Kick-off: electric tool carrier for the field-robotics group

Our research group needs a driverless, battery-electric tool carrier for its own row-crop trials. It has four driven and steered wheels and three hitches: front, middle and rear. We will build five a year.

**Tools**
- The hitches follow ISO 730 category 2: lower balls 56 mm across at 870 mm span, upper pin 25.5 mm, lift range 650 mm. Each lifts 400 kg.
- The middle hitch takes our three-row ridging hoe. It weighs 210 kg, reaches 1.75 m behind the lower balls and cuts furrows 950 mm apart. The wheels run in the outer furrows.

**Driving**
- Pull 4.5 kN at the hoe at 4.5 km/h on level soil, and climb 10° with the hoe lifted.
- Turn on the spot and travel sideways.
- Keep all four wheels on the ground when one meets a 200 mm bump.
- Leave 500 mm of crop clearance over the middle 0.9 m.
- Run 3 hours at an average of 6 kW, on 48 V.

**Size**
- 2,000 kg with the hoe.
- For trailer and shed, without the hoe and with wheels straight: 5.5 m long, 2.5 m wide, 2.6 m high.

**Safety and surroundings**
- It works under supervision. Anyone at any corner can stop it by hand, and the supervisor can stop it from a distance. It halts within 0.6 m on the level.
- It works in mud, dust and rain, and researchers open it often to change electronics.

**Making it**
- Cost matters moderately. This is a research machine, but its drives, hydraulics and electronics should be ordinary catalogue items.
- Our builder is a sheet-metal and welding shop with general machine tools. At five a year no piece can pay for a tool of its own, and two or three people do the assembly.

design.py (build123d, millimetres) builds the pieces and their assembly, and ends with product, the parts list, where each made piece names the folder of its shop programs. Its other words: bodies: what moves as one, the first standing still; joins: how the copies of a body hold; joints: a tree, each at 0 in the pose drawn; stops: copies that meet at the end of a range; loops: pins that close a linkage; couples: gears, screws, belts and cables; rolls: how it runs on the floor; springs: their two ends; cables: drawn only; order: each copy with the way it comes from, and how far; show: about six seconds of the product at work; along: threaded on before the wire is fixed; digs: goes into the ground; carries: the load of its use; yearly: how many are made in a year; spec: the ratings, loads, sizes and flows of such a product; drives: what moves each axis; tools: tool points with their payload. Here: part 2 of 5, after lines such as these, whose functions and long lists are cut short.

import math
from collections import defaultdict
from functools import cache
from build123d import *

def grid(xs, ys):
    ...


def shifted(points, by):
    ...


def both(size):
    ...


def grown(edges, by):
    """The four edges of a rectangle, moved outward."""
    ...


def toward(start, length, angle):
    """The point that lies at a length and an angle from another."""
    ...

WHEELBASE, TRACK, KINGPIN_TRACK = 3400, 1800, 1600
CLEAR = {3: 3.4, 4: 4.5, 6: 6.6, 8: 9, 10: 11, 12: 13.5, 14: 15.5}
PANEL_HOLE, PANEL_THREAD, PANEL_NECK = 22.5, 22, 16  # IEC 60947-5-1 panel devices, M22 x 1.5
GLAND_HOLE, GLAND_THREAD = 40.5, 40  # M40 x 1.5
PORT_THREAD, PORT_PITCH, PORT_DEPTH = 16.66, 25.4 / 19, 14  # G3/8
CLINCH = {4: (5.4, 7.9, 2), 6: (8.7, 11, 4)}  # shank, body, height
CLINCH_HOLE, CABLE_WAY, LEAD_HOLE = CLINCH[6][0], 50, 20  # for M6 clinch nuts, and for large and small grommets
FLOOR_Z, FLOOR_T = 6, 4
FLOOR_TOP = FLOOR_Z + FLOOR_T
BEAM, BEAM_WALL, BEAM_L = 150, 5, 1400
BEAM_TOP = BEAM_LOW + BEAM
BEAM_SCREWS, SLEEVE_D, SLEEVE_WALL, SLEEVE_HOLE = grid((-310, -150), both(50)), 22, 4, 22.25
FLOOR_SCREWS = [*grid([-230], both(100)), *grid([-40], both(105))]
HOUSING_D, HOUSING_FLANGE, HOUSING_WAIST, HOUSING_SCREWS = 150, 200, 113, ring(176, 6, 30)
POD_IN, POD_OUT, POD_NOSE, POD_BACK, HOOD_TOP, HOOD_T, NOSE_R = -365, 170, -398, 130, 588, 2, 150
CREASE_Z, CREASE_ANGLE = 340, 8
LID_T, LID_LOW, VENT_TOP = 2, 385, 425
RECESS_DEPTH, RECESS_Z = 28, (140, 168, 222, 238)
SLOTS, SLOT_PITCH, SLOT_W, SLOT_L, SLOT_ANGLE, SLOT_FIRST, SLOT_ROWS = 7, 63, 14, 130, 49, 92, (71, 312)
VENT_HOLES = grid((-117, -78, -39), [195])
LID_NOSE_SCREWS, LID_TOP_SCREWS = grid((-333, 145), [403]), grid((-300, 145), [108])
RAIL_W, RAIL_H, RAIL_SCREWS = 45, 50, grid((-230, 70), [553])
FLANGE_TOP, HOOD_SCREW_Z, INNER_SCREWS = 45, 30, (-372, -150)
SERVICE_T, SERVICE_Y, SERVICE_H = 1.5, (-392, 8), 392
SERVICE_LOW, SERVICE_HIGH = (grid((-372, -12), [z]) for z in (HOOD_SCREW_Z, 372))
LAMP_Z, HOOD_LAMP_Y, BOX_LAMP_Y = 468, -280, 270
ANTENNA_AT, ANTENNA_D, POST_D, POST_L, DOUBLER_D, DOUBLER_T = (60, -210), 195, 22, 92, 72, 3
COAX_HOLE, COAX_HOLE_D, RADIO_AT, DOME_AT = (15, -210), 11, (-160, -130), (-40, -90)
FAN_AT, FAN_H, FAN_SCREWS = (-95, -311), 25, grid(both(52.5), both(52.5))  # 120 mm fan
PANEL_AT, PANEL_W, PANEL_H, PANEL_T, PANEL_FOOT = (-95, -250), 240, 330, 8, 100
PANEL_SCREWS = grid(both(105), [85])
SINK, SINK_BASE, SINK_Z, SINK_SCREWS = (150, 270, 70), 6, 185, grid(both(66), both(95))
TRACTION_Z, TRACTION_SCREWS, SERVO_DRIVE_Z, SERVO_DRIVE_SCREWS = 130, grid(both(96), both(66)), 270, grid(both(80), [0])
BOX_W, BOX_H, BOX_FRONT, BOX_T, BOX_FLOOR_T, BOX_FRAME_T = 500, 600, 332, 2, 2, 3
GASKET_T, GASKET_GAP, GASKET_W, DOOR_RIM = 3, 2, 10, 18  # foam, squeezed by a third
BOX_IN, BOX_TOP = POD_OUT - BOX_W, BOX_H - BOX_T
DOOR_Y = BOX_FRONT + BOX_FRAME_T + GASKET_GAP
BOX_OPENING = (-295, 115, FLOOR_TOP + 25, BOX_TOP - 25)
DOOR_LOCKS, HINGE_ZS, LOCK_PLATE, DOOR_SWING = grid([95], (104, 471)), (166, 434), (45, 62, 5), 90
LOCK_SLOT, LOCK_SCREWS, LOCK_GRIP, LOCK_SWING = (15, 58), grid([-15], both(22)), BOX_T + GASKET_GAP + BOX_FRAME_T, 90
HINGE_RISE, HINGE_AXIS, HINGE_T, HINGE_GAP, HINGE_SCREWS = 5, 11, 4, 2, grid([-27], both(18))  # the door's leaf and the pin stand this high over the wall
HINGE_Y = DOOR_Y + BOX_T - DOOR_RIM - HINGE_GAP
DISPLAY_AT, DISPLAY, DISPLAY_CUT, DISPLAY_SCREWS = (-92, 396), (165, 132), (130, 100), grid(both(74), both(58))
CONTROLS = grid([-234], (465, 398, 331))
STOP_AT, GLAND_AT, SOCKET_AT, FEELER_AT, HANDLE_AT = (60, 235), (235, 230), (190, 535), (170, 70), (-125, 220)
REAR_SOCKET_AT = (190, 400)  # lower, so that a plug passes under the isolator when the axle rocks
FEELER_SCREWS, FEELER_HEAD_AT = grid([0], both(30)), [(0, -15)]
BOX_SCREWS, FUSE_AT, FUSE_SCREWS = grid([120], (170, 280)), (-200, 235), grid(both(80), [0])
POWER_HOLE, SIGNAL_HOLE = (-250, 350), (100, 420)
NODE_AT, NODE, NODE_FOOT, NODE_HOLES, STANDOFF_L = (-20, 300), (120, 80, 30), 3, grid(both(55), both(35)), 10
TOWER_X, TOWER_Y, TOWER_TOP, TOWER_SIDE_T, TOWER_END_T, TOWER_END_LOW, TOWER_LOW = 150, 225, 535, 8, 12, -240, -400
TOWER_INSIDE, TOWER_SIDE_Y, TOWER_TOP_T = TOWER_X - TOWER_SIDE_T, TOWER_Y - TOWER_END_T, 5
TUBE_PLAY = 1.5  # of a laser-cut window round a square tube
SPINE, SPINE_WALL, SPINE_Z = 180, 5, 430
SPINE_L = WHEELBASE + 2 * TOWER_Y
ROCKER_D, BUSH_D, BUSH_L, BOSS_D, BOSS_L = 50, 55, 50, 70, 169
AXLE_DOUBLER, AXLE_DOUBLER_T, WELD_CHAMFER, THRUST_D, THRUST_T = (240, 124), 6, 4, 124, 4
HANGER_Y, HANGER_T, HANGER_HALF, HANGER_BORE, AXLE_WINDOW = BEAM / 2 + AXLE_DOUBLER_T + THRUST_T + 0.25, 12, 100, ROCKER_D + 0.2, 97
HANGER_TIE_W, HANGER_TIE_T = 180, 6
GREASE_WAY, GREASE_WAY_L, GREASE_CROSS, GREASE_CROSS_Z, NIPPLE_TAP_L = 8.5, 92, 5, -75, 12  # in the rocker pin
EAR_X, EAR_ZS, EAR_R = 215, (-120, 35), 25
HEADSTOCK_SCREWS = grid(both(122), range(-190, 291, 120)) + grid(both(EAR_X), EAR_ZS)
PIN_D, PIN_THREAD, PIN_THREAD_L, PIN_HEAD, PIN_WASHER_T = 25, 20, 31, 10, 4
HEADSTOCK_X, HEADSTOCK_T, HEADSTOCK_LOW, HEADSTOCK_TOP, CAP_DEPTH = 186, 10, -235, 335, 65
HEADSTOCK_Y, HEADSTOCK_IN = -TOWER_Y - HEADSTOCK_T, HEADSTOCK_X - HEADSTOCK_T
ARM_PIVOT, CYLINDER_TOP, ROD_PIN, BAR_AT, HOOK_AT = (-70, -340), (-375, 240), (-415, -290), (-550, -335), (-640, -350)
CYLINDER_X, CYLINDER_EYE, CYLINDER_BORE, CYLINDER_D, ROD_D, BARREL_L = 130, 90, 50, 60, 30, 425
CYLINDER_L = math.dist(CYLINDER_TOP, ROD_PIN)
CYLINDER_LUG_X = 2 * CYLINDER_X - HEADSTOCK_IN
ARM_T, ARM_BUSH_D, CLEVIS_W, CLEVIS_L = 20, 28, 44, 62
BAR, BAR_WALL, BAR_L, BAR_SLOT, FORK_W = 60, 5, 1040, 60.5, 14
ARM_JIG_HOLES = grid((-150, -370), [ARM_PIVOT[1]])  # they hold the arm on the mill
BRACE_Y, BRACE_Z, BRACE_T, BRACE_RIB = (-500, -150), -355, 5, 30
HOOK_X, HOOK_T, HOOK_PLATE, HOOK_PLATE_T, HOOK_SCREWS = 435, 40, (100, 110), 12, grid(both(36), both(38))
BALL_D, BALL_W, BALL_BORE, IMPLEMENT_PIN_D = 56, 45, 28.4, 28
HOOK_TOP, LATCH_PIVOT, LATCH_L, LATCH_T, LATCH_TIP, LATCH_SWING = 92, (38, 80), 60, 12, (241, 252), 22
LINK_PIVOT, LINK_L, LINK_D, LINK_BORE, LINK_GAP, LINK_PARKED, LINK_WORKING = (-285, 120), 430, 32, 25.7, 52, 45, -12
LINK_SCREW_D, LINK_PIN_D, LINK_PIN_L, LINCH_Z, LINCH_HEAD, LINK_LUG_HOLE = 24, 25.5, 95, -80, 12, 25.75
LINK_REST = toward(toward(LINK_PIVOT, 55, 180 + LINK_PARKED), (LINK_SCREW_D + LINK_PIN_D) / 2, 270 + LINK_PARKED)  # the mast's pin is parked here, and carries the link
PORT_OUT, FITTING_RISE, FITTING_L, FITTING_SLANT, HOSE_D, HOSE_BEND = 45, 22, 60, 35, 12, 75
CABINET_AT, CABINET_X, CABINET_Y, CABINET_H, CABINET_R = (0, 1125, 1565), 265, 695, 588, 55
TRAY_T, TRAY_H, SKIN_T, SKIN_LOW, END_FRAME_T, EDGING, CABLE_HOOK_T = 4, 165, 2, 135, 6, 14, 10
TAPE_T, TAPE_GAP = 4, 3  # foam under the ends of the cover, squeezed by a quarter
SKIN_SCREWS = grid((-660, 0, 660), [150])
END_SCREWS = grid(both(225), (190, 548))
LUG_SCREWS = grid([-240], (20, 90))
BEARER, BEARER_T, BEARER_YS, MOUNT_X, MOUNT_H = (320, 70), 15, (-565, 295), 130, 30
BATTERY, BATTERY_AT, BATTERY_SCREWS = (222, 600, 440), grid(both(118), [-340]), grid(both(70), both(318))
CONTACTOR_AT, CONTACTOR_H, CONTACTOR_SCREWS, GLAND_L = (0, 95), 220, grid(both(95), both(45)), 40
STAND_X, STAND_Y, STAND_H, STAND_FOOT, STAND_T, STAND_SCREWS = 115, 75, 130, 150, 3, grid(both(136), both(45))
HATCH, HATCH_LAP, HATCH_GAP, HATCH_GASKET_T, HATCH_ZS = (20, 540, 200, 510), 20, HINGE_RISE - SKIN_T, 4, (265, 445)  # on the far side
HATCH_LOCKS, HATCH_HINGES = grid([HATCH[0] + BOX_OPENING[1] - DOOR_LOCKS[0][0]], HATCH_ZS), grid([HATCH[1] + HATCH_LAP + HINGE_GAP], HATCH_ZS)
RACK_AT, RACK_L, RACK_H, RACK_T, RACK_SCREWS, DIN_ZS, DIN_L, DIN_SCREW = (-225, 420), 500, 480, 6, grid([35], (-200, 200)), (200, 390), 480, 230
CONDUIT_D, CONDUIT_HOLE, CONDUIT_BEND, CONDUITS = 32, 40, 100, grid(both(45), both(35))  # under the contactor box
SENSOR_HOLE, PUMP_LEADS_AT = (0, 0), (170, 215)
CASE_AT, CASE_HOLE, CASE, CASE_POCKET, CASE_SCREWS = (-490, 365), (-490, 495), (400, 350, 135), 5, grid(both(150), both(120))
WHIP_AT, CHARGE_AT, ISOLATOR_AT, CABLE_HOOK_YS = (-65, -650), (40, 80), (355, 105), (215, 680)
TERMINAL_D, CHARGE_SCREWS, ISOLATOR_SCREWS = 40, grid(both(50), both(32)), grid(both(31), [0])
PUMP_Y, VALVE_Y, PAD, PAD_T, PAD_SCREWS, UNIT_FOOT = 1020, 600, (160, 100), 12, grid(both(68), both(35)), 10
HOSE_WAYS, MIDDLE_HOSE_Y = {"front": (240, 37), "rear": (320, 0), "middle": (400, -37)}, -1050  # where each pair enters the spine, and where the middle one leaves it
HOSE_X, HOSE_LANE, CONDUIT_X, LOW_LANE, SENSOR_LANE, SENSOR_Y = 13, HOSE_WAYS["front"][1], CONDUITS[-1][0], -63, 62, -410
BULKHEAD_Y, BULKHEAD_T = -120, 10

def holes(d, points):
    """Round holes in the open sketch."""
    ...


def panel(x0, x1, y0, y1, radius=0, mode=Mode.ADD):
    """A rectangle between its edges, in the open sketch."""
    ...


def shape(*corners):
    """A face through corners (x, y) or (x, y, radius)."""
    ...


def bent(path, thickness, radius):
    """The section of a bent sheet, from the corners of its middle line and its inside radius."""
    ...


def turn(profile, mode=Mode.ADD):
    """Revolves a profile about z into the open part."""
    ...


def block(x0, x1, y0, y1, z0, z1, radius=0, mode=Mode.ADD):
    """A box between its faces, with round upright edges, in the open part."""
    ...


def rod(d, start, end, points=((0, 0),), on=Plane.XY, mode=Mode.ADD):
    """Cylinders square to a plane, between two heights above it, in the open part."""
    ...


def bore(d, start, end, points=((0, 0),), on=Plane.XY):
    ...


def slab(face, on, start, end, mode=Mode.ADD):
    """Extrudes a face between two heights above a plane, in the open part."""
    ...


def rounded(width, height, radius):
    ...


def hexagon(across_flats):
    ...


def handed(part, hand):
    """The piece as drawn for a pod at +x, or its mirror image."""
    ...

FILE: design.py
# ================================================================ spine, towers and axles
def square_tube(side, wall):
    with BuildSketch(mode=Mode.PRIVATE) as section:
        RectangleRounded(side, side, 2 * wall)
        RectangleRounded(side - 2 * wall, side - 2 * wall, wall, mode=Mode.SUBTRACT)
    return section.sketch


CONDUIT_HOLES = shifted(CONDUITS, CONTACTOR_AT)
SPINE_TOP_HOLES = {CONDUIT_HOLE: shifted(CONDUIT_HOLES, CABINET_AT), LEAD_HOLE: shifted([SENSOR_HOLE], CABINET_AT)}
SPINE_LOW_HOLES = {LEAD_HOLE: [(0, -WHEELBASE / 2 - SENSOR_Y)]}
SPINE_FLANK_HOLES = [*HOSE_WAYS.values(), (MIDDLE_HOSE_Y, HOSE_WAYS["middle"][1])]
BEAM_HOLES = [(side * (KINGPIN_TRACK / 2 + x), y) for side in (1, -1) for x, y in BEAM_SCREWS]
BOSS_PROFILE = [(BUSH_D / 2, -BOSS_L / 2, 0.5), (BOSS_D / 2 - 0.1, -BOSS_L / 2, 1), (BOSS_D / 2 - 0.1, BOSS_L / 2, 1), (BUSH_D / 2, BOSS_L / 2, 0.5)]


@cache
def make_spine():
    with BuildPart() as spine:
        slab(square_tube(SPINE, SPINE_WALL), Plane.XZ, *both(SPINE_L / 2))
        for side, pattern in ((1, SPINE_TOP_HOLES), (-1, SPINE_LOW_HOLES)):
            for d, points in pattern.items():
                bore(d, 0, side * SPINE, points)
        bore(CABLE_WAY, 0, SPINE, SPINE_FLANK_HOLES, Plane.YZ)  # a hose goes through with its end on
    return spine.part


@cache
def make_pump_pad():
    with BuildPart() as pad:
        with BuildSketch():
            RectangleRounded(*PAD, 8)
            holes(8, PAD_SCREWS)
        extrude(amount=PAD_T)
    return pad.part


@cache
def make_spine_bulkhead():
    """Slit to each hole with a knife, laid round the conduits and hoses and pressed into the spine's end; it keeps them off the tube's edge"""
    side = SPINE - 2 * SPINE_WALL + 1
    with BuildPart() as bulkhead:
        with BuildSketch():
            RectangleRounded(side, side, SPINE_WALL + 0.5)
            for d, points in ((CONDUIT_D, grid(both(CONDUIT_X), [LOW_LANE])), (HOSE_D, grid(both(HOSE_X), [HOSE_LANE])), (5, [(0, SENSOR_LANE)])):
                holes(d, points)
        extrude(amount=BULKHEAD_T)
    return bulkhead.part


@cache
def make_cabinet_bearer():
    with BuildPart() as bearer:
        with BuildSketch():
            RectangleRounded(*BEARER, 15)
            holes(CLEAR[10], grid(both(MOUNT_X), [0]))
        extrude(amount=BEARER_T)
    return bearer.part


@cache
def make_tower_side(front=False):
    """The front axle is welded into its window; the rear one rocks in a taller one. The robot is lashed down through the lowest window."""
    half = [(TOWER_SIDE_Y, TOWER_TOP), (TOWER_SIDE_Y, TOWER_END_LOW), (115, TOWER_LOW, 40)]
    with BuildPart() as side:
        with BuildSketch():
            add(shape(*half, *[(-c[0], *c[1:]) for c in half[::-1]]))
            panel(-180, 180, 400, 468, 5, Mode.SUBTRACT)
            for s in (1, -1):
                add(shape((s * 20, 345, 6), (s * 175, 345, 6), (s * 175, 265, 6)), mode=Mode.SUBTRACT)
            with Locations((0, 180)):
                SlotOverall(175, 120, mode=Mode.SUBTRACT)
            if front:
                with Locations((0, -TUBE_PLAY / 2)):  # the upper edge lies on the axle
                    RectangleRounded(BEAM + TUBE_PLAY, BEAM + TUBE_PLAY, 2 * BEAM_WALL, mode=Mode.SUBTRACT)
            else:
                panel(-HANGER_Y, HANGER_Y, -AXLE_WINDOW, AXLE_WINDOW, 5, Mode.SUBTRACT)
            panel(-110, 110, -250, -150, 30, Mode.SUBTRACT)
            holes(PIN_D, grid(both(ARM_PIVOT[0]), [ARM_PIVOT[1]]))
        extrude(amount=TOWER_SIDE_T)
    return side.part


@cache
def make_tower_end():
    with BuildPart() as end:
        with BuildSketch():
            panel(-TOWER_X, TOWER_X, TOWER_END_LOW, TOWER_TOP, 4)
            with Locations((0, SPINE_Z + TUBE_PLAY / 2)):  # the spine lies on the lower edge
                RectangleRounded(SPINE + TUBE_PLAY, SPINE + TUBE_PLAY, 2 * SPINE_WALL, mode=Mode.SUBTRACT)
            with Locations(*grid([0], EAR_ZS)):
                SlotCenterToCenter(2 * EAR_X, 2 * EAR_R)
            panel(-100, 100, -200, 80, 25, Mode.SUBTRACT)
            panel(-100, 100, 110, 280, 25, Mode.SUBTRACT)
            holes(CLEAR[12], grid(both(118), (375, 495)))
            holes(12, HEADSTOCK_SCREWS)
        extrude(amount=TOWER_END_T)
    return end.part


@cache
def make_tower_top():
    with BuildPart() as top:
        with BuildSketch():
            Rectangle(2 * TOWER_INSIDE, 2 * TOWER_SIDE_Y)
        extrude(amount=TOWER_TOP_T)
    return top.part


@cache
def make_axle_hanger():
    with BuildPart() as hanger:
        with BuildSketch():
            Rectangle(2 * TOWER_INSIDE, 2 * HANGER_HALF)
            holes(HANGER_BORE, [(0, 0)])
        extrude(amount=HANGER_T)
    return hanger.part


@cache
def make_hanger_tie():
    """Welded over both hangers and to both sides of the tower, it keeps the axle square when one wheel pulls alone or meets a bank"""
    with BuildPart() as tie:
        with BuildSketch():
            Rectangle(2 * TOWER_INSIDE, HANGER_TIE_W)
        extrude(amount=HANGER_TIE_T)
    return tie.part


@cache
def make_axle_beam(front=False):
    """The front beam is one tube. The rear one is two halves, which the mill can notch for the boss; they are butt-welded round it, inside the tower"""
    with BuildPart() as beam:
        slab(square_tube(BEAM, BEAM_WALL), Plane.YZ, -BEAM_L / 2 if front else 0, BEAM_L / 2)
        bore(SLEEVE_HOLE, -BEAM, BEAM, BEAM_HOLES)
        if not front:
            bore(BOSS_D, -BEAM, BEAM, on=Plane.XZ)
    return beam.part


@cache
def make_beam_spacer():
    """Welded through both walls and ground flush, so that the corner's screws can't crush the beam"""
    with BuildPart() as sleeve:
        rod(SLEEVE_D, *both(BEAM / 2))
        bore(SLEEVE_D - 2 * SLEEVE_WALL, *both(BEAM / 2))
    return sleeve.part


@cache
def make_axle_doubler():
    """Bridges the joint of the two half beams, spreads the boss's load over their walls and backs the thrust washer"""
    with BuildPart() as doubler:
        with BuildSketch():
            RectangleRounded(*AXLE_DOUBLER, 40)
            holes(BOSS_D, [(0, 0)])
        extrude(amount=AXLE_DOUBLER_T)
        chamfer(doubler.faces().sort_by(Axis.Z)[-1].inner_wires()[0].edges(), WELD_CHAMFER)  # the weld to the boss is dressed flush
    return doubler.part


@cache
def make_thrust_washer():
    """Bears the wheels' pull between axle and hanger, and with the bushes its moments"""
    with BuildPart() as washer:
        with BuildSketch():
            Circle(THRUST_D / 2)
            holes(BOSS_D + 0.4, [(0, 0)])
        extrude(amount=THRUST_T)
    return washer.part


@cache
def make_axle_boss():
    with BuildPart() as boss:
        turn(BOSS_PROFILE)
    return boss.part


@cache
def make_rocker_bush():
    """ISO 4379 plain bush; its outer end stands on z = 0."""
    running, pressed = ROCKER_D / 2 + 0.02, BUSH_D / 2 + 0.03
    with BuildPart() as bush:
        turn([(running, 0, 0.5), (pressed, 0), (pressed, -BUSH_L, 0.8), (running, -BUSH_L, 0.5)])
    return bush.part


@cache
def make_bush(inside, outside, length, flange):
    """ISO 3547 flanged dry bush, which needs no grease; the flange stands on z = 0."""
    wall, running, pressed = (outside - inside) / 2, inside / 2 + 0.02, outside / 2 + 0.03
    with BuildPart() as bush:
        turn([(running, wall), (flange / 2, wall), (flange / 2, 0), (pressed, 0), (pressed, -length, 0.5), (running, -length)])
    return bush.part


# pivot pins from hexagon bar: diameter, grip, across flats; the arm pin is slimmer, for the pair of arms is lined up by its welding jig
PINS = {"Rocker pin": (ROCKER_D, 2 * (HANGER_Y + HANGER_T), 60), "Arm pin": (PIN_D - 0.1, 2 * TOWER_X, 32),
        "Cylinder pin": (PIN_D, HEADSTOCK_X - CYLINDER_LUG_X + HEADSTOCK_T, 32), "Rod pin": (PIN_D, CLEVIS_W, 32)}


def pin_profile(name):
    """Shank and M20 end, from the tip to the head; the washer seats on the shoulder, so the nut can't draw the lugs together."""
    d, grip, _ = PINS[name]
    shank, thread, shoulder, tip = d / 2 - 0.02, PIN_THREAD / 2, -grip, -grip - PIN_THREAD_L
    return [(0, tip), (thread, tip, 1.8), (thread, shoulder), (shank, shoulder, 0.8), (shank, 0), (0, 0)]


@cache
def make_pin(name):
    with BuildPart() as pin:
        turn(pin_profile(name))
        slab(hexagon(PINS[name][2]), Plane.XY, 0, PIN_HEAD)
        if name == "Rocker pin":  # grease goes from the nipple in its head to the room between the bushes
            r, floor = GREASE_WAY / 2, PIN_HEAD - GREASE_WAY_L
            turn([(0, PIN_HEAD), (r, PIN_HEAD), (r, floor + 0.6 * r), (0, floor)], Mode.SUBTRACT)
            bore(10, PIN_HEAD - NIPPLE_TAP_L, PIN_HEAD)
            bore(GREASE_CROSS, 0, ROCKER_D, [(0, GREASE_CROSS_Z)], Plane.YZ)
    return pin.part


# ================================================================ hitch
@cache
def make_headstock_back():
    with BuildPart() as back:
        with BuildSketch():
            panel(-HEADSTOCK_X, HEADSTOCK_X, HEADSTOCK_LOW, HEADSTOCK_TOP)
            panel(*grown((-EAR_X, EAR_X, *EAR_ZS), EAR_R), EAR_R)
            holes(100, grid(both(EAR_X + EAR_R + 10), [sum(EAR_ZS) / 2]))
            for z, height in ((185, 110), (-100, 60)):
                with Locations((0, z)):
                    SlotOverall(height, 40, rotation=90, mode=Mode.SUBTRACT)
            holes(CLEAR[12], HEADSTOCK_SCREWS)
        extrude(amount=HEADSTOCK_T)
    return back.part


def cylinder_ear(top):
    """Corners round the cylinder's top pin."""
    y, z = CYLINDER_TOP
    return [(HEADSTOCK_Y, top), (HEADSTOCK_Y - CAP_DEPTH, top), (y - 35, z + 25, 25), (y - 35, z - 30, 25)]


@cache
def make_headstock_cheek():
    with BuildPart() as cheek:
        with BuildSketch():
            add(shape(*cylinder_ear(HEADSTOCK_TOP), (-365, 130, 60), (-365, HEADSTOCK_LOW, 20), (HEADSTOCK_Y, HEADSTOCK_LOW)))
            holes(PIN_D, [CYLINDER_TOP])
        extrude(amount=HEADSTOCK_T)
    return cheek.part


@cache
def make_cylinder_lug():
    with BuildPart() as lug:
        with BuildSketch():
            add(shape(*cylinder_ear(HEADSTOCK_TOP - HEADSTOCK_T), (HEADSTOCK_Y - 20, 140), (HEADSTOCK_Y, 140)))
            holes(PIN_D, [CYLINDER_TOP])
        extrude(amount=HEADSTOCK_T)
    return lug.part


@cache
def make_link_lug():
    with BuildPart() as lug:
        with BuildSketch():
            add(shape((HEADSTOCK_Y, 165), (LINK_PIVOT[0] - 35, 152, 25), (LINK_PIVOT[0] - 55, 35, 25), (HEADSTOCK_Y, 20)))
            holes(LINK_LUG_HOLE, [LINK_PIVOT, LINK_REST])
        extrude(amount=HEADSTOCK_T)
    return lug.part


@cache
def make_headstock_cap():
    with BuildPart() as cap:
        with BuildSketch():
            panel(-HEADSTOCK_IN, HEADSTOCK_IN, -CAP_DEPTH, 0)
        extrude(amount=HEADSTOCK_T)
    return cap.part


@cache
def make_lift_arm(reach=0):
    """Its fork takes the crossbar between top and bottom, and is welded to three of its faces."""
    (py, pz), (ry, rz), (by, bz) = ARM_PIVOT, ROD_PIN, (BAR_AT[0] - reach, BAR_AT[1])
    tip, fork = by - BAR / 2 + 2 * BAR_WALL, BAR_SLOT / 2 + FORK_W
    with BuildPart() as arm:
        with BuildSketch():
            add(shape((py + 38, pz + 38, 34), (ry + 70, pz + 45, 40), (ry + 22, rz + 30, 24), (ry - 26, rz + 30, 24), (ry - 65, bz + fork, 20), (tip, bz + fork, 10),
                      (tip, bz - fork, 10), (ry + 30, pz - 50, 100), (py + 38, pz - 38, 34)))
            panel(tip, by + BAR / 2, bz - BAR_SLOT / 2, bz + BAR_SLOT / 2, mode=Mode.SUBTRACT)
            holes(ARM_BUSH_D, [ARM_PIVOT, ROD_PIN])
            holes(CLEAR[6], ARM_JIG_HOLES)
        extrude(amount=ARM_T)
    return arm.part


@cache
def make_arm_brace():
    """Takes the implement's side pull between the arms"""
    half, (front, back) = CYLINDER_X - ARM_T / 2, BRACE_Y
    with BuildPart() as brace:
        with BuildSketch():
            panel(-half, half, front, back)
            add(shape((-half + 2 * BRACE_RIB, front + BRACE_RIB, 10), (half - 2 * BRACE_RIB, front + BRACE_RIB, 10), (0, back - 4 * BRACE_RIB, 10)), mode=Mode.SUBTRACT)
            for side in (1, -1):
                add(shape((side * (half - 15), back - BRACE_RIB, 10), (side * 10, back - BRACE_RIB, 10), (side * (half - 15), front + 2 * BRACE_RIB, 10)), mode=Mode.SUBTRACT)
        extrude(amount=BRACE_T)
    return brace.part


@cache
def make_crossbar():
    with BuildPart() as bar:
        slab(square_tube(BAR, BAR_WALL), Plane.YZ, *both(BAR_L / 2))
    return bar.part


@cache
def make_bar_plug():
    with BuildPart() as plug:
        block(*both(BAR / 2), *both(BAR / 2), 0, 5, 2 * BAR_WALL)
        block(*both(BAR / 2 - BAR_WALL), *both(BAR / 2 - BAR_WALL), -15, 0, BAR_WALL)  # its ribs are drawn as squeezed
        block(*both(BAR / 2 - 8), *both(BAR / 2 - 8), -15, 0, 3, Mode.SUBTRACT)
    return plug.part


@cache
def make_hook_plate():
    with BuildPart() as plate:
        with BuildSketch():
            RectangleRounded(*HOOK_PLATE, 10)
            holes(12, HOOK_SCREWS)
        extrude(amount=HOOK_PLATE_T)
    return plate.part


@cache
def make_clamp_plate():
    with BuildPart() as plate:
        with BuildSketch():
            RectangleRounded(*HOOK_PLATE, 10)
            holes(CLEAR[12], HOOK_SCREWS)
        extrude(amount=HOOK_PLATE_T)
    return plate.part


HOOK_BACK = BAR_AT[0] - BAR / 2 - HOOK_PLATE_T - HOOK_AT[0]


def pawl(swing):
    """Corners of the latch's pawl: back of the root and of the tip, front of the tip and of the root."""
    front, back = (angle + swing for angle in LATCH_TIP)
    return [toward(LATCH_PIVOT, 6, back + 90), toward(LATCH_PIVOT, LATCH_L, back), toward(LATCH_PIVOT, LATCH_L, front), toward(LATCH_PIVOT, 6, front - 90)]


@cache
def make_hook():
    """Forged weld-on catch hook, about the centre of its ball, which drops in from above."""
    seat, (root, tip, *_) = BALL_D + 0.1, pawl(LATCH_SWING)
    with BuildPart() as hook:
        slab(shape((HOOK_BACK, HOOK_TOP), (18, HOOK_TOP), (18, 0), (-18, 0), (-18, 16), (-44, 48, 5), (-62, 20, 20), (-52, -62, 45), (20, -62, 30), (HOOK_BACK, -35)), Plane.YZ, *both(HOOK_T / 2))
        with BuildSketch(Plane.XZ):
            with BuildLine():
                RadiusArc((seat / 2, 0), (0, -seat / 2), seat / 2)
                Polyline((0, -seat / 2), (0, HOOK_TOP), (seat / 2, HOOK_TOP), (seat / 2, 0))
            make_face()
        revolve(axis=Axis.Z, mode=Mode.SUBTRACT)
        slab(shape((0, 18), (tip[0], 18), tip, root, (HOOK_BACK, root[1]), (HOOK_BACK, HOOK_TOP), (0, HOOK_TOP)), Plane.YZ, *both(LATCH_T / 2 + 0.1), Mode.SUBTRACT)
        bore(15, *both(LATCH_T / 2 + 0.1), [LATCH_PIVOT], Plane.YZ)
        rod(8, *both(HOOK_T / 2 + 1), [LATCH_PIVOT], Plane.YZ)
    return hook.part


@cache
def make_hook_latch():
    """The ball pushes the pawl aside on its way in, and a pull on the eye frees it. Its spring isn't drawn"""
    (y, z), front = LATCH_PIVOT, HOOK_BACK - 6
    with BuildPart() as latch:
        slab(shape(*pawl(0)), Plane.YZ, *both(LATCH_T / 2))
        rod(14, *both(LATCH_T / 2), [LATCH_PIVOT], Plane.YZ)
        slab(shape((y - 4, z + 3), (y + 4, z + 3), (HOOK_BACK - 1, HOOK_TOP + 1), (front + 2, HOOK_TOP + 5)), Plane.YZ, *both(LATCH_T / 2))
        slab(shape((front, HOOK_TOP), (HOOK_BACK, HOOK_TOP), (HOOK_BACK + 8, 128), (front + 8, 128)), Plane.YZ, *both(14))
        bore(10, -HOOK_BACK - 10, 0, [(0, 114)], Plane.XZ)
        bore(8.1, *both(LATCH_T), [LATCH_PIVOT], Plane.YZ)
    return latch.part


@cache
def make_hook_ball():
    with BuildPart() as ball:
        Sphere(BALL_D / 2)
        block(*both(BALL_W / 2), *both(BALL_D), *both(BALL_D), mode=Mode.INTERSECT)
        bore(BALL_BORE, *both(BALL_D), on=Plane.YZ)
    return ball.part


CYLINDER_PORTS = (-65, 45 - BARREL_L)


@cache
def make_cylinder_barrel():
    """Hangs from its eye along -z."""
    with BuildPart() as barrel:
        turn([(0, -18), (CYLINDER_D / 2, -18, 8), (CYLINDER_D / 2, -BARREL_L, 2), (ROD_D / 2 + 0.05, -BARREL_L), (ROD_D / 2 + 0.05, 28 - BARREL_L),
              (CYLINDER_BORE / 2, 28 - BARREL_L), (CYLINDER_BORE / 2, -36), (0, -36)])
        rod(44, *both(CYLINDER_EYE / 2), on=Plane.YZ)
        bore(PIN_D + 0.04, *both(CYLINDER_EYE), on=Plane.YZ)
        rod(24, CYLINDER_BORE / 2 + 1, PORT_OUT, grid([0], CYLINDER_PORTS), Plane.XZ)
        bore(PORT_THREAD, PORT_OUT - PORT_DEPTH, PORT_OUT, grid([0], CYLINDER_PORTS), Plane.XZ)
    return barrel.part


@cache
def make_hose_fitting(*ways):
    """A G3/8 stud on z = 0 with swaged hose ends: one straight on, or one along each of these ways of x. Its bores aren't drawn"""
    with BuildPart() as fitting:
        rod(PORT_THREAD, 2 - PORT_DEPTH, 0)
        slab(hexagon(22), Plane.XY, 0, 10)
        if ways:
            block(*both(10), *both(9), 10, FITTING_RISE + 9, 2)
        for end, start in [(Plane(origin=(0, 0, FITTING_RISE), x_dir=(0, 1, 0), z_dir=(way, 0, 0)), 0) for way in ways] or [(Plane.XY.offset(-10), 20)]:
            rod(12, start, 32, on=end)
            slab(hexagon(19), end, start + 13, start + 23)
            rod(18, 32, FITTING_L, on=end)
    return fitting.part


@cache
def make_cylinder_rod():
    """Stands on its clevis along +z."""
    piston = CYLINDER_L - 80
    with BuildPart() as ram:
        rod(ROD_D, CLEVIS_L, piston)
        rod(CYLINDER_BORE - 0.1, piston - 35, piston)
    return ram.part


@cache
def make_cylinder_clevis():
    with BuildPart() as clevis:
        slab(shape((-24, -24, 20), (24, -24, 20), (24, CLEVIS_L, 4), (-24, CLEVIS_L, 4)), Plane.YZ, *both(CLEVIS_W / 2))
        block(*both(ARM_T / 2 + 2), -30, 30, -30, 46, mode=Mode.SUBTRACT)
        bore(PIN_D, *both(CLEVIS_W), on=Plane.YZ)
        block(CLEVIS_W / 2, CLEVIS_W / 2 + 6, -18, 18, PINS["Rod pin"][2] / 2 + 0.1, 28)  # keeps the pin's head from turning
    return clevis.part


@cache
def make_top_link():
    """Turnbuckle link from its first eye along -y; its screws and balls are drawn as set"""
    eyes = [(0, 0), (-LINK_L, 0)]
    with BuildPart() as link:
        rod(LINK_SCREW_D, 20, LINK_L - 20, on=Plane.XZ)
        rod(LINK_D, 120, LINK_L - 120, on=Plane.XZ)
        slab(hexagon(36), Plane.XZ, LINK_L - 120, LINK_L - 108)
        rod(10, *both(55), [(-LINK_L / 2, 0)], Plane.YZ)
        rod(66, *both(15), eyes, Plane.YZ)
        rod(38, *both(LINK_GAP / 2 - 0.5), eyes, Plane.YZ)
        bore(LINK_BORE, *both(LINK_GAP), eyes, Plane.YZ)
    return link.part


@cache
def make_link_pin():
    """ISO 730 category 2 upper pin; its head bears on z = 0."""
    with BuildPart() as pin:
        turn([(0, -LINK_PIN_L), (LINK_PIN_D / 2, -LINK_PIN_L, 3), (LINK_PIN_D / 2, 0), (16, 0), (16, 8, 1), (0, 8)])
        bore(11.1, *both(LINK_PIN_D), [(0, LINCH_Z)], Plane.YZ)
    return pin.part


@cache
def make_linch_ring():
    """Spring ring of the linch pin, snapped over the end of its link pin; the tips that turn in the head aren't drawn"""
    with BuildPart() as loop:
        with Locations((-1, 0, LINCH_Z - 7.1)):
            Torus(19, 1.5)
        block(0, 30, *both(LINCH_HEAD / 2), LINCH_Z - 12, LINCH_Z, mode=Mode.SUBTRACT)
    return loop.part


@cache
def make_linch_pin():
    """Drawn in its link pin."""
    with BuildPart() as pin:
        rod(11, -26, LINK_PIN_D / 2, [(0, LINCH_Z)], Plane.YZ)
        block(LINK_PIN_D / 2, LINK_PIN_D / 2 + 10, *both(LINCH_HEAD / 2), LINCH_Z - 12, LINCH_Z + 7.6)
    return pin.part


# ================================================================ pod
def crease_x(z):
    """Where the hood's inner side stands at a height above its crease."""
    return POD_IN + (z - CREASE_Z) * math.tan(math.radians(CREASE_ANGLE))


def trim_to_crease(inset):
    """Cuts the open part back to the slope of the hood's inner side."""
    top = HOOD_TOP + 20
    slab(shape((POD_IN + inset, CREASE_Z), (crease_x(top) + inset, top), (POD_IN - 20, top), (POD_IN - 20, CREASE_Z)), Plane.XZ, -POD_BACK - 5, 5 - POD_NOSE, Mode.SUBTRACT)


FLOOR_NUTS = shifted(PANEL_SCREWS, PANEL_AT) + BOX_SCREWS + shifted(FUSE_SCREWS, FUSE_AT)


def fan_grille():
    """Slots over the fan's bore, too narrow for a finger."""
    with BuildSketch(mode=Mode.PRIVATE) as slots:
        for y in range(-48, 49, 12):
            with Locations((0, y)):
                SlotOverall(2 * round(math.sqrt(57 ** 2 - y ** 2)), 7)
    return slots.sketch


@cache
def make_pod_floor(hand):
    inner, outer, nose = POD_IN + HOOD_T, POD_OUT - HOOD_T, POD_NOSE + HOOD_T + 1
    middle, half, reach = FLOOR_Z + FLOOR_T / 2, FLOOR_T / 2, 2 * FLOOR_T + 4
    with BuildPart() as floor:
        slab(bent([(inner + half, FLANGE_TOP), (inner + half, middle), (outer - half, middle), (outer - half, FLANGE_TOP)], FLOOR_T, FLOOR_T), Plane.XZ, -BOX_FRONT, -nose)
        block(inner - 1, inner + reach, INNER_SCREWS[1] + 20, BOX_FRONT, 0, FLANGE_TOP, mode=Mode.SUBTRACT)
        block(inner - 1, BOX_IN, POD_BACK, BOX_FRONT, 0, FLANGE_TOP, mode=Mode.SUBTRACT)
        block(outer - reach, outer + 1, SERVICE_Y[1], BOX_FRONT, 0, FLANGE_TOP, mode=Mode.SUBTRACT)
        with BuildSketch():
            for d, points in ((HOUSING_D + 10, [(0, 0)]), (CLEAR[12], BEAM_SCREWS), (CLEAR[8], FLOOR_SCREWS), (4, shifted(FAN_SCREWS, FAN_AT)),
                              (CLINCH_HOLE, FLOOR_NUTS)):
                with Locations(*points):
                    Circle(d / 2)
            add(Pos(*FAN_AT) * fan_grille())
        extrude(amount=FLOOR_TOP, mode=Mode.SUBTRACT)
        bore(CLINCH_HOLE, inner, inner + FLOOR_T, grid(INNER_SCREWS, [HOOD_SCREW_Z]), Plane.YZ)
        bore(CLINCH_HOLE, outer - FLOOR_T, outer, SERVICE_LOW, Plane.YZ)
    return handed(floor.part, hand)


@cache
def make_hood_outer_side():
    with BuildPart() as side:
        with BuildSketch():
            add(shape((POD_NOSE, 0), (POD_BACK, 0), (POD_BACK, HOOD_TOP), (POD_NOSE, HOOD_TOP, NOSE_R)))
            panel(SERVICE_Y[0] + 50, SERVICE_Y[1] - 40, 70, SERVICE_H - 45, 25, Mode.SUBTRACT)  # service opening
            holes(CLEAR[6], SERVICE_LOW)
            holes(CLINCH_HOLE, SERVICE_HIGH)
            holes(PANEL_HOLE, [(HOOD_LAMP_Y, LAMP_Z)])
        extrude(amount=HOOD_T)
    return side.part


@cache
def make_hood_inner_side(hand):
    half, top = HOOD_T / 2, HOOD_TOP - 0.5
    with BuildPart() as side:
        slab(bent([(POD_IN + half, 0), (POD_IN + half, CREASE_Z), (crease_x(top) + half, top)], HOOD_T, HOOD_T), Plane.XZ, -POD_BACK, -POD_NOSE)
        fillet(side.edges().sort_by_distance((crease_x(top) + half, POD_NOSE, top)).filter_by(lambda e: abs(e.length - HOOD_T) < 0.01)[0], NOSE_R + 2)
        slab(shape((-BEAM / 2 - 3, -5), (BEAM / 2 + 3, -5), (BEAM / 2 + 3, BEAM_TOP + 3, 8), (-BEAM / 2 - 3, BEAM_TOP + 3, 8)), Plane.YZ, POD_IN, POD_IN + HOOD_T, Mode.SUBTRACT)
        bore(CLEAR[6], POD_IN, POD_IN + HOOD_T, grid(INNER_SCREWS, [HOOD_SCREW_Z]), Plane.YZ)
    return handed(side.part, hand)


@cache
def make_vent_face(hand):
    face, deep = POD_NOSE + HOOD_T / 2, POD_NOSE + HOOD_T / 2 + RECESS_DEPTH
    path = [(face, 0), *zip((face, deep, deep, face), RECESS_Z), (face, VENT_TOP)]
    with BuildPart() as vent:
        slab(bent(path, HOOD_T, HOOD_T), Plane.YZ, POD_IN + HOOD_T, POD_OUT - HOOD_T)
        trim_to_crease(HOOD_T)
        with BuildSketch(Plane.XZ.offset(-POD_NOSE)):
            with Locations(*grid([SLOT_FIRST - k * SLOT_PITCH for k in range(SLOTS)], SLOT_ROWS)):
                SlotCenterToCenter(SLOT_L, SLOT_W, rotation=SLOT_ANGLE)
        extrude(amount=-HOOD_T, mode=Mode.SUBTRACT)
        bore(10, -POD_NOSE - 2 * RECESS_DEPTH, -POD_NOSE, VENT_HOLES, Plane.XZ)
        bore(CLINCH_HOLE, -POD_NOSE - HOOD_T, -POD_NOSE, LID_NOSE_SCREWS, Plane.XZ)
    return handed(vent.part, hand)


@cache
def make_hood_rail(hand):
    y, z = POD_BACK - HOOD_T / 2, HOOD_TOP - HOOD_T / 2
    with BuildPart() as rail:
        slab(bent([(POD_BACK - RAIL_W, z), (y, z), (y, HOOD_TOP - RAIL_H)], HOOD_T, HOOD_T), Plane.YZ, crease_x(HOOD_TOP - RAIL_H) + HOOD_T, POD_OUT - HOOD_T)
        slab(shape((crease_x(HOOD_TOP - RAIL_H) + HOOD_T, HOOD_TOP - RAIL_H), (crease_x(HOOD_TOP - 2 * HOOD_T) + HOOD_T + 0.8, HOOD_TOP - 2 * HOOD_T),
                   (crease_x(HOOD_TOP - 2 * HOOD_T) + HOOD_T + 0.8, HOOD_TOP), (POD_IN, HOOD_TOP), (POD_IN, HOOD_TOP - RAIL_H)), Plane.XZ, -POD_BACK, 0, Mode.SUBTRACT)
        bore(CLINCH_HOLE, HOOD_TOP - HOOD_T, HOOD_TOP, LID_TOP_SCREWS)
        bore(CLINCH_HOLE, -POD_BACK, HOOD_T - POD_BACK, RAIL_SCREWS, Plane.XZ)
    return handed(rail.part, hand)


@cache
def make_hood_back_strip():
    """Closes the gap beside the control box, so that no hand gets at the gears"""
    top, edge = HOOD_TOP - RAIL_H, BOX_IN + 10
    with BuildPart() as strip:
        with BuildSketch():
            add(shape((POD_IN + HOOD_T, FLOOR_TOP), (edge, FLOOR_TOP), (edge, top), (crease_x(top) + HOOD_T, top), (POD_IN + HOOD_T, CREASE_Z)))
        extrude(amount=HOOD_T)
    return strip.part


@cache
def make_lid(hand, front):
    y, z = POD_NOSE - LID_T / 2, HOOD_TOP + LID_T / 2
    with BuildPart() as lid:
        slab(bent([(y, LID_LOW), (y, z), (POD_BACK, z)], LID_T, NOSE_R), Plane.YZ, POD_IN, POD_OUT)
        trim_to_crease(0)
        bore(CLEAR[6], -POD_NOSE, LID_T - POD_NOSE, LID_NOSE_SCREWS, Plane.XZ)
        bore(CLEAR[6], HOOD_TOP, HOOD_TOP + LID_T, LID_TOP_SCREWS)
        if front:
            bore(CLEAR[8], HOOD_TOP, HOOD_TOP + LID_T, [ANTENNA_AT])
            bore(COAX_HOLE_D, HOOD_TOP, HOOD_TOP + LID_T, [COAX_HOLE])
            bore(PANEL_HOLE, HOOD_TOP, HOOD_TOP + LID_T, [RADIO_AT if hand > 0 else DOME_AT])
    return handed(lid.part, hand)


@cache
def make_service_plate():
    with BuildPart() as plate:
        with BuildSketch():
            panel(*SERVICE_Y, 0, SERVICE_H, 6)
            holes(CLEAR[6], SERVICE_LOW + SERVICE_HIGH)
        extrude(amount=SERVICE_T)
    return plate.part


@cache
def make_lid_doubler():
    """Bonded under the lid, so that a push on the antenna doesn't dent it"""
    with BuildPart() as doubler:
        with BuildSketch():
            Circle(DOUBLER_D / 2)
            holes(CLEAR[8], [(0, 0)])
        extrude(amount=DOUBLER_T)
    return doubler.part


POST_STUD, POST_STUD_L = 15.875, 20  # 5/8-11 UNC antenna mount
POST_PROFILE = [(0, 0), (POST_D / 2, 0, 0.5), (POST_D / 2, POST_L, 0.5), (6.2, POST_L), (6.2, POST_L + 4.15), (POST_STUD / 2, POST_L + 4.15),
                (POST_STUD / 2, POST_L + POST_STUD_L, 1.6), (0, POST_L + POST_STUD_L)]

@cache
def make_antenna_post():
    with BuildPart() as post:
        turn(POST_PROFILE)
        bore(8, 0, 18)
        turn([(0, 18), (3.4, 18), (3.4, 22), (0, 24)], Mode.SUBTRACT)
    return post.part


@cache
def make_satellite_antenna():
    with BuildPart() as antenna:
        turn([(POST_STUD / 2, 0), (15, 0), (17, 18), (28, 26), (ANTENNA_D / 2, 30, 4), (ANTENNA_D / 2, 48), (0, 48), (0, POST_STUD_L + 2), (POST_STUD / 2, POST_STUD_L + 2)])
        rod(14, -8, 28, [(COAX_HOLE[0] - ANTENNA_AT[0], 0)])  # TNC plug
    return antenna.part


@cache
def make_antenna_radome():
    with BuildPart() as radome:
        with BuildSketch(Plane.XZ):
            with BuildLine():
                Polyline((0, 14), (0, 0), (ANTENNA_D / 2 - 4, 0))
                ThreePointArc((ANTENNA_D / 2 - 4, 0), (50, 10), (0, 14))
            make_face()
        revolve(axis=Axis.Z)
    return radome.part


def neck():
    """The neck of a panel device, behind z = 0. Its sealing ring and contact blocks aren't drawn"""
    rod(PANEL_THREAD, -PANEL_NECK, 0)


@cache
def make_panel_nut(thread=PANEL_THREAD):
    with BuildPart() as nut:
        slab(hexagon(thread + 6), Plane.XY, 0, 6)
        bore(thread, 0, 6)
    return nut.part


@cache
def make_network_antenna():
    with BuildPart() as antenna:
        with BuildSketch():
            RectangleRounded(150, 80, 20)
        extrude(amount=85, taper=3)
        fillet(antenna.edges().group_by(Axis.Z)[-1], 8)
        neck()
    return antenna.part


@cache
def make_wifi_antenna():
    with BuildPart() as antenna:
        turn([(0, 0), (30, 0), (30, 22), (18, 50, 4), (0, 50)])
        neck()
    return antenna.part


@cache
def make_marker_lamp():
    with BuildPart() as lamp:
        with BuildSketch():
            SlotOverall(66, 30, rotation=90)
        extrude(amount=16)
        fillet(lamp.edges().group_by(Axis.Z)[-1], 6)
        neck()
    return lamp.part


@cache
def make_stop_button():
    with BuildPart() as button:
        turn([(0, 0), (16, 0), (16, 14), (21, 18), (21, 52, 4), (0, 52)])
        neck()
    return button.part


@cache
def make_push_button():
    with BuildPart() as button:
        turn([(0, 0), (15, 0), (15, 10, 2), (11, 10), (11, 13), (0, 13)])
        neck()
    return button.part


@cache
def make_key_switch():
    with BuildPart() as switch:
        turn([(0, 0), (15, 0), (15, 16, 2), (0, 16)])
        block(-1.5, 1.5, -12, 12, 16, 48)
        neck()
    return switch.part


@cache
def make_feeler_switch():
    with BuildPart() as switch:
        block(-24, 24, -60, 40, 0, 42, 5)
        block(-18, 18, -130, -60, 6, 38, 8)
        neck()
        bore(4, 0, 10, FEELER_SCREWS)
        bore(16, 24, 42, FEELER_HEAD_AT)
    return switch.part


@cache
def make_feeler_head():
    """The spring rod trips the stop circuit when something pushes it aside."""
    with BuildPart() as head:
        for d, start, end in ((16, 26, 42), (24, 42, 95), (8, 95, 125)):
            rod(d, start, end, FEELER_HEAD_AT)
    return head.part


@cache
def make_tool_socket():
    with BuildPart() as socket:
        turn([(0, 0), (24, 0), (24, 20), (19, 24), (19, 70, 3), (0, 70)])
        neck()
    return socket.part


@cache
def make_conduit_gland():
    with BuildPart() as gland:
        slab(hexagon(50), Plane.XY, 0, 8)
        turn([(0, -12), (GLAND_THREAD / 2, -12), (GLAND_THREAD / 2, 0), (23, 0), (23, GLAND_L, 4), (0, GLAND_L)])
        bore(CONDUIT_D + 1, -12, GLAND_L)
    return gland.part


@cache
def make_blanking_plug():
    with BuildPart() as plug:
        turn([(0, 0), (15, 0), (15, 3, 1), (0, 3)])
        neck()
    return plug.part


@cache
def make_controller_plate():
    """Carries both drives on its back, and their heat sink on its front, over the fan"""
    half = PANEL_T / 2
    with BuildPart() as plate:
        slab(bent([(PANEL_FOOT, half), (half, half), (half, PANEL_H)], PANEL_T, 2 * PANEL_T), Plane.YZ, *both(PANEL_W / 2))
        bore(CLEAR[6], 0, PANEL_T, PANEL_SCREWS)
        for pattern, z in ((TRACTION_SCREWS, TRACTION_Z), (SERVO_DRIVE_SCREWS, SERVO_DRIVE_Z), (SINK_SCREWS, SINK_Z)):
            bore(6, -PANEL_T, 0, shifted(pattern, (0, z)), Plane.XZ)
    return plate.part


@cache
def make_heat_sink():
    width, length, depth = SINK
    with BuildPart() as sink:
        block(*both(width / 2), *both(length / 2), 0, SINK_BASE)
        with BuildSketch(Plane.XY.offset(SINK_BASE)):
            with GridLocations(11, 0, 11, 1):
                Rectangle(2, length)
        extrude(amount=depth - SINK_BASE)
        bore(CLEAR[6], 0, SINK_BASE, SINK_SCREWS)
    return sink.part


@cache
def make_traction_controller():
    with BuildPart() as controller:
        block(-106, 106, -77, 77, 0, 10, 8)
        block(-86, 86, -75, 75, 10, 62, 8)
        rod(18, 62, 75, grid((-64, -32, 0, 32, 64), [-45]))  # B+, B-, U, V, W
        block(-22, 22, 30, 60, 62, 78, 3)
        bore(CLEAR[6], 0, 10, TRACTION_SCREWS)
    return controller.part


@cache
def make_steering_drive():
    with BuildPart() as drive:
        block(-90, 90, -50, 50, 0, 4, 5)
        block(-70, 70, -50, 50, 4, 45, 4)
        bore(CLEAR[6], 0, 4, SERVO_DRIVE_SCREWS)
    return drive.part


@cache
def make_filter_fan():
    with BuildPart() as fan:
        block(-60, 60, -60, 60, 0, FAN_H, 6)
        bore(114, 3, FAN_H)
        rod(44, 3, 24)
        with BuildSketch(Plane.XY.offset(6)):
            with PolarLocations(37, 7):
                Rectangle(36, 3, rotation=25)
        extrude(amount=16)
        bore(CLEAR[4], 0, FAN_H, FAN_SCREWS)
    return fan.part


@cache
def make_fan_guard():
    with BuildPart() as guard:
        with BuildSketch():
            RectangleRounded(120, 120, 6)
            add(fan_grille(), mode=Mode.SUBTRACT)
            holes(CLEAR[4], FAN_SCREWS)
        extrude(amount=1)
    return guard.part


# ================================================================ control box
HINGE_NUTS = [p for z in HINGE_ZS for p in shifted(HINGE_SCREWS, (HINGE_Y, z))]
LOCK_NUTS = [p for at in DOOR_LOCKS for p in shifted(LOCK_SCREWS, at)]


@cache
def make_box_shell(hand):
    inner, outer, back = BOX_IN + BOX_T / 2, POD_OUT - BOX_T / 2, POD_BACK + BOX_T / 2
    with BuildPart() as shell:
        slab(bent([(inner, BOX_FRONT), (inner, back), (outer, back), (outer, BOX_FRONT)], BOX_T, BOX_T), Plane.XY, FLOOR_TOP, BOX_TOP)
        for d, points in ((CABLE_WAY, [POWER_HOLE, SIGNAL_HOLE]), (CLEAR[6], RAIL_SCREWS), (4.2, shifted(NODE_HOLES, NODE_AT))):
            bore(d, -POD_BACK - BOX_T, -POD_BACK, points, Plane.XZ)
        bore(PANEL_HOLE, POD_OUT - BOX_T, POD_OUT, [(BOX_LAMP_Y, LAMP_Z), FEELER_AT], Plane.YZ)
        bore(CLEAR[4], POD_OUT - BOX_T, POD_OUT, shifted(FEELER_SCREWS, FEELER_AT), Plane.YZ)
        bore(PANEL_HOLE, BOX_IN, BOX_IN + BOX_T, [SOCKET_AT, REAR_SOCKET_AT], Plane.YZ)
        bore(CLINCH_HOLE, BOX_IN, BOX_IN + BOX_T, HINGE_NUTS, Plane.YZ)
        bore(GLAND_HOLE, BOX_IN, BOX_IN + BOX_T, [GLAND_AT], Plane.YZ)
    return handed(shell.part, hand)


@cache
def make_box_floor():
    with BuildPart() as floor:
        with BuildSketch():
            add(shape((BOX_IN + BOX_T, POD_BACK + BOX_T, 3), (POD_OUT - BOX_T, POD_BACK + BOX_T, 3), (POD_OUT - BOX_T, BOX_FRONT), (BOX_IN + BOX_T, BOX_FRONT)))
            holes(CLEAR[6], BOX_SCREWS + shifted(FUSE_SCREWS, FUSE_AT))
        extrude(amount=BOX_FLOOR_T)
    return floor.part


@cache
def make_box_roof():
    with BuildPart() as roof:
        with BuildSketch():
            panel(BOX_IN, POD_OUT, POD_BACK, BOX_FRONT + BOX_FRAME_T, 4)
            holes(PANEL_HOLE, [STOP_AT])
        extrude(amount=BOX_T)
    return roof.part


@cache
def make_box_frame():
    """The face that the door closes on."""
    with BuildPart() as frame:
        with BuildSketch():
            panel(BOX_IN, POD_OUT, FLOOR_TOP, BOX_TOP, 3)
            panel(*BOX_OPENING, 15, Mode.SUBTRACT)
        extrude(amount=BOX_FRAME_T)
    return frame.part


@cache
def make_door_gasket(opening=BOX_OPENING, thickness=GASKET_T):
    """Drawn at its free thickness; the hinges and the locks' tongues set the squeeze"""
    with BuildPart() as gasket:
        with BuildSketch():
            panel(*grown(opening, GASKET_W), 15 + GASKET_W)
            panel(*opening, 15, Mode.SUBTRACT)
        extrude(amount=thickness)
    return gasket.part


@cache
def make_door(hand, display=False):
    """A pan, stiff enough to squeeze its gasket, with two hinges on its inner rim and two quarter-turn locks."""
    left, right, low, high = BOX_IN - HINGE_RISE + BOX_T / 2, POD_OUT + BOX_T, BOX_T / 2, BOX_H + BOX_T
    face, rim, relief = DOOR_Y + BOX_T / 2, DOOR_Y + BOX_T - DOOR_RIM, 2 * BOX_T
    with BuildPart() as door:
        slab(bent([(left, rim), (left, face), (right, face), (right, rim)], BOX_T, BOX_T), Plane.XY, low + relief, high - relief)
        slab(bent([(rim, low), (face, low), (face, high), (rim, high)], BOX_T, BOX_T), Plane.YZ, left + relief, right - relief)
        through = (-DOOR_Y - BOX_T, -DOOR_Y)
        for at in DOOR_LOCKS:
            slab(Pos(*at) * rounded(*LOCK_SLOT, 2), Plane.XZ, *through, Mode.SUBTRACT)
        bore(CLINCH[4][0], *through, LOCK_NUTS, Plane.XZ)
        if display:
            slab(Pos(*DISPLAY_AT) * rounded(DISPLAY_CUT[0] + 1, DISPLAY_CUT[1] + 1, 3), Plane.XZ, *through, Mode.SUBTRACT)
            bore(CLEAR[4], *through, shifted(DISPLAY_SCREWS, DISPLAY_AT), Plane.XZ)
            bore(PANEL_HOLE, *through, CONTROLS, Plane.XZ)
    return handed(door.part, hand)


@cache
def make_lock_plate():
    """Housing of a quarter-turn lock; the walls of a pocket stop its cam."""
    width, height, thick = LOCK_PLATE
    with BuildPart() as plate:
        block(*both(width / 2), *both(height / 2), 0, thick, 5)
        rod(LOCK_SLOT[0] - 0.4, 0.2 - LOCK_GRIP, 0)
        bore(10, -LOCK_GRIP, thick)
        block(-2, 10, -2, 10, 1, thick - 1, mode=Mode.SUBTRACT)
        bore(CLEAR[4], 0, thick, LOCK_SCREWS)
    return plate.part


@cache
def make_lock_cam():
    """Spindle with its key slot, and the tongue that turns behind the frame."""
    thick, half = LOCK_PLATE[2], LOCK_SLOT[0] / 2 - 0.5
    with BuildPart() as cam:
        rod(9.9, -LOCK_GRIP, thick)
        block(0, 9, -2, 2, 1.05, thick - 1.05)
        block(-1, 1, -3.5, 3.5, thick - 3, thick, mode=Mode.SUBTRACT)
        block(-half, LOCK_SLOT[1] / 2 - 1, -half, half, -LOCK_GRIP - 3, -LOCK_GRIP, 3)
        slab(shape((half, -LOCK_GRIP), (half - 4, -LOCK_GRIP), (half, -LOCK_GRIP - 1.5)), Plane.YZ, half + 2, LOCK_SLOT[1], Mode.SUBTRACT)  # lead-in
        slab(shape((-half, -LOCK_GRIP), (4 - half, -LOCK_GRIP), (-half, -LOCK_GRIP - 1.5)), Plane.YZ, half + 2, LOCK_SLOT[1], Mode.SUBTRACT)
    return cam.part


@cache
def make_hinge_base():
    """The leaf on the wall, with the pin along y; the door lies toward +x."""
    with BuildPart() as base:
        block(-38, 0, *both(28), 0, HINGE_T, 3)
        for start, end in ((-28, -14), (14, 28)):
            rod(11.6, start, end, [(0, HINGE_AXIS)], Plane.XZ)
            block(-5, 0, start, end, 0, HINGE_AXIS)
        rod(6, *both(28), [(0, HINGE_AXIS)], Plane.XZ)
        bore(CLEAR[6], 0, HINGE_T, HINGE_SCREWS)
    return base.part


@cache
def make_hinge_leaf():
    """The leaf on the door; its horn comes down on the base when the door stands open."""
    half, horn = 13.9, HINGE_T - HINGE_AXIS
    with BuildPart() as leaf:
        rod(11.6, *both(half), [(0, HINGE_AXIS)], Plane.XZ)
        block(HINGE_GAP, 15, *both(half), HINGE_RISE, HINGE_RISE + HINGE_T)
        block(horn, horn + 4, *both(half), HINGE_AXIS, HINGE_AXIS + 11)
        bore(6.1, *both(half), [(0, HINGE_AXIS)], Plane.XZ)
    return leaf.part


@cache
def make_roof_handle():
    with BuildPart() as handle:
        slab(bent([(-42, 0), (-42, 30), (42, 30), (42, 0)], 6, 10), Plane.XZ, *both(6))
    return handle.part


@cache
def make_display():
    with BuildPart() as display:
        block(*both(DISPLAY[0] / 2), *both(DISPLAY[1] / 2), 0, 10, 6)
        block(*both(DISPLAY_CUT[0] / 2), *both(DISPLAY_CUT[1] / 2), -40, 0, 4)
        block(-58, 58, -44, 50, 10, 14, 4)
        block(-47, 47, -26, 42, 12, 14, mode=Mode.SUBTRACT)
        bore(4, 0, 8, DISPLAY_SCREWS)
    return display.part


@cache
def make_display_glass():
    with BuildPart() as glass:
        block(-47, 47, -26, 42, 12, 13.5)
    return glass.part


@cache
def make_fuse_block():
    with BuildPart() as fuses:
        block(-92, 92, -30, 30, 0, 5, 5)
        block(-68, 68, -45, 45, 0, 60, 6)
        bore(CLEAR[6], 0, 5, FUSE_SCREWS)
    return fuses.part


@cache
def make_node_module():
    width, height, depth = NODE
    with BuildPart() as module:
        block(*both(width / 2), *both(height / 2), 0, NODE_FOOT, 3)
        block(*both(width / 2 - 12), *both(height / 2), 0, depth, 2)
        bore(CLEAR[3], 0, NODE_FOOT, NODE_HOLES)
    return module.part


@cache
def make_standoff():
    with BuildPart() as standoff:
        turn([(1.5, 0), (2.1, 0), (2.1, STANDOFF_L), (1.5, STANDOFF_L)])
    return standoff.part


# ================================================================ cabinet
def cabinet_outline(inset, low):
    x, z, r = CABINET_X - inset, CABINET_H - inset, CABINET_R - inset
    return shape((-x, low, 8), (x, low, 8), (x, z, r), (-x, z, r))


MOUNTS = grid(both(MOUNT_X), BEARER_YS)
BATTERY_BOLTS = [p for at in BATTERY_AT for p in shifted(BATTERY_SCREWS, at)]
TRAY_NUTS = shifted(STAND_SCREWS, CONTACTOR_AT) + shifted(RACK_SCREWS, RACK_AT)
HATCH_BOLTS = [(y - dy, z + dz) for y, z in HATCH_HINGES for dy, dz in HINGE_SCREWS]
HATCH_NUTS = [(y - dy, z + dz) for y, z in HATCH_LOCKS for dy, dz in LOCK_SCREWS]


@cache
def make_cabinet_tray():
    x, z = CABINET_X - TRAY_T / 2, TRAY_T / 2
    with BuildPart() as tray:
        slab(bent([(-x, TRAY_H), (-x, z), (x, z), (x, TRAY_H)], TRAY_T, TRAY_T), Plane.XZ, *both(CABINET_Y))
        for d, points in ((CLEAR[10], MOUNTS), (CLEAR[8], BATTERY_BOLTS), (CLINCH_HOLE, TRAY_NUTS), (CONDUIT_HOLE, CONDUIT_HOLES), (LEAD_HOLE, [SENSOR_HOLE]),
                          (CABLE_WAY, [PUMP_LEADS_AT])):
            bore(d, 0, TRAY_T, points)
        bore(CLINCH_HOLE, *both(CABINET_X), SKIN_SCREWS, Plane.YZ)
        bore(TERMINAL_D + 1, -CABINET_X, 0, [CHARGE_AT, ISOLATOR_AT], Plane.YZ)
        bore(CLEAR[6], -CABINET_X, 0, shifted(CHARGE_SCREWS, CHARGE_AT) + shifted(ISOLATOR_SCREWS, ISOLATOR_AT), Plane.YZ)
    return tray.part


@cache
def make_cabinet_frame():
    with BuildPart() as frame:
        with BuildSketch():
            add(cabinet_outline(TAPE_GAP, 0))
            panel(*both(CABINET_X), 0, SKIN_LOW - 1, 2)
            panel(-205, 205, 50, CABINET_H - 60, 30, Mode.SUBTRACT)
            holes(6, END_SCREWS + LUG_SCREWS)
        extrude(amount=END_FRAME_T)
    return frame.part


@cache
def make_cabinet_end():
    with BuildPart() as end:
        with BuildSketch():
            add(cabinet_outline(EDGING, EDGING - TAPE_GAP))
            holes(CLEAR[6], END_SCREWS + LUG_SCREWS)
        extrude(amount=SKIN_T)
    return end.part


@cache
def make_lashing_lug():
    """An eye for a tarpaulin or the charging cable; the robot itself is lashed by its towers."""
    x = LUG_SCREWS[0][0]
    with BuildPart() as lug:
        with BuildSketch():
            panel(x - 42, x + 38, 0, 168, 6)
            holes(36, [(x, 128)])
            holes(28, [(x, 55)])
            holes(CLEAR[6], LUG_SCREWS)
        extrude(amount=END_FRAME_T)
    return lug.part


@cache
def make_cable_hook():
    with BuildPart() as hook:
        with BuildSketch():
            add(shape((0, 125), (26, 125, 10), (26, -100, 8), (50, -100, 6), (50, -80, 6), (68, -80, 6), (68, -120, 14), (8, -120, 10), (8, 40), (0, 50)))
        extrude(amount=CABLE_HOOK_T)
    return hook.part


@cache
def make_cabinet_cover():
    x, z = CABINET_X + SKIN_T / 2, CABINET_H + SKIN_T / 2
    with BuildPart() as cover:
        slab(bent([(-x, SKIN_LOW), (-x, z), (x, z), (x, SKIN_LOW)], SKIN_T, CABINET_R), Plane.XZ, *both(CABINET_Y + END_FRAME_T))
        bore(CLEAR[6], *both(2 * CABINET_X), SKIN_SCREWS, Plane.YZ)
        bore(CLEAR[6], 0, 2 * CABINET_X, shifted(CASE_SCREWS, CASE_AT), Plane.YZ)
        bore(LEAD_HOLE, 0, 2 * CABINET_X, [CASE_HOLE], Plane.YZ)
        with BuildSketch(Plane.YZ):
            panel(*HATCH, 15)
            with Locations(*HATCH_BOLTS):
                Circle(CLEAR[6] / 2)
        extrude(amount=2 * CABINET_X, mode=Mode.SUBTRACT)
        bore(PANEL_HOLE, CABINET_H - 1, CABINET_H + SKIN_T, [WHIP_AT])
    return cover.part


@cache
def make_cabinet_door():
    """Opens on the fuses, the contactors and the rail devices; the cover comes off only to hoist a battery"""
    with BuildPart() as door:
        with BuildSketch():
            panel(*grown(HATCH, HATCH_LAP), 15)
            with Locations(*HATCH_LOCKS):
                RectangleRounded(*LOCK_SLOT, 2, mode=Mode.SUBTRACT)
            holes(CLINCH[4][0], HATCH_NUTS)
        extrude(amount=SKIN_T)
    return door.part


@cache
def make_foam_tape():
    """On the rim of each end frame, drawn at its free thickness"""
    x, z = (edge - TAPE_GAP + TAPE_T / 2 for edge in (CABINET_X, CABINET_H))
    with BuildPart() as tape:
        extrude(bent([(-x, SKIN_LOW), (-x, z), (x, z), (x, SKIN_LOW)], TAPE_T, CABINET_R - TAPE_GAP), END_FRAME_T, dir=(0, 0, 1))
    return tape.part
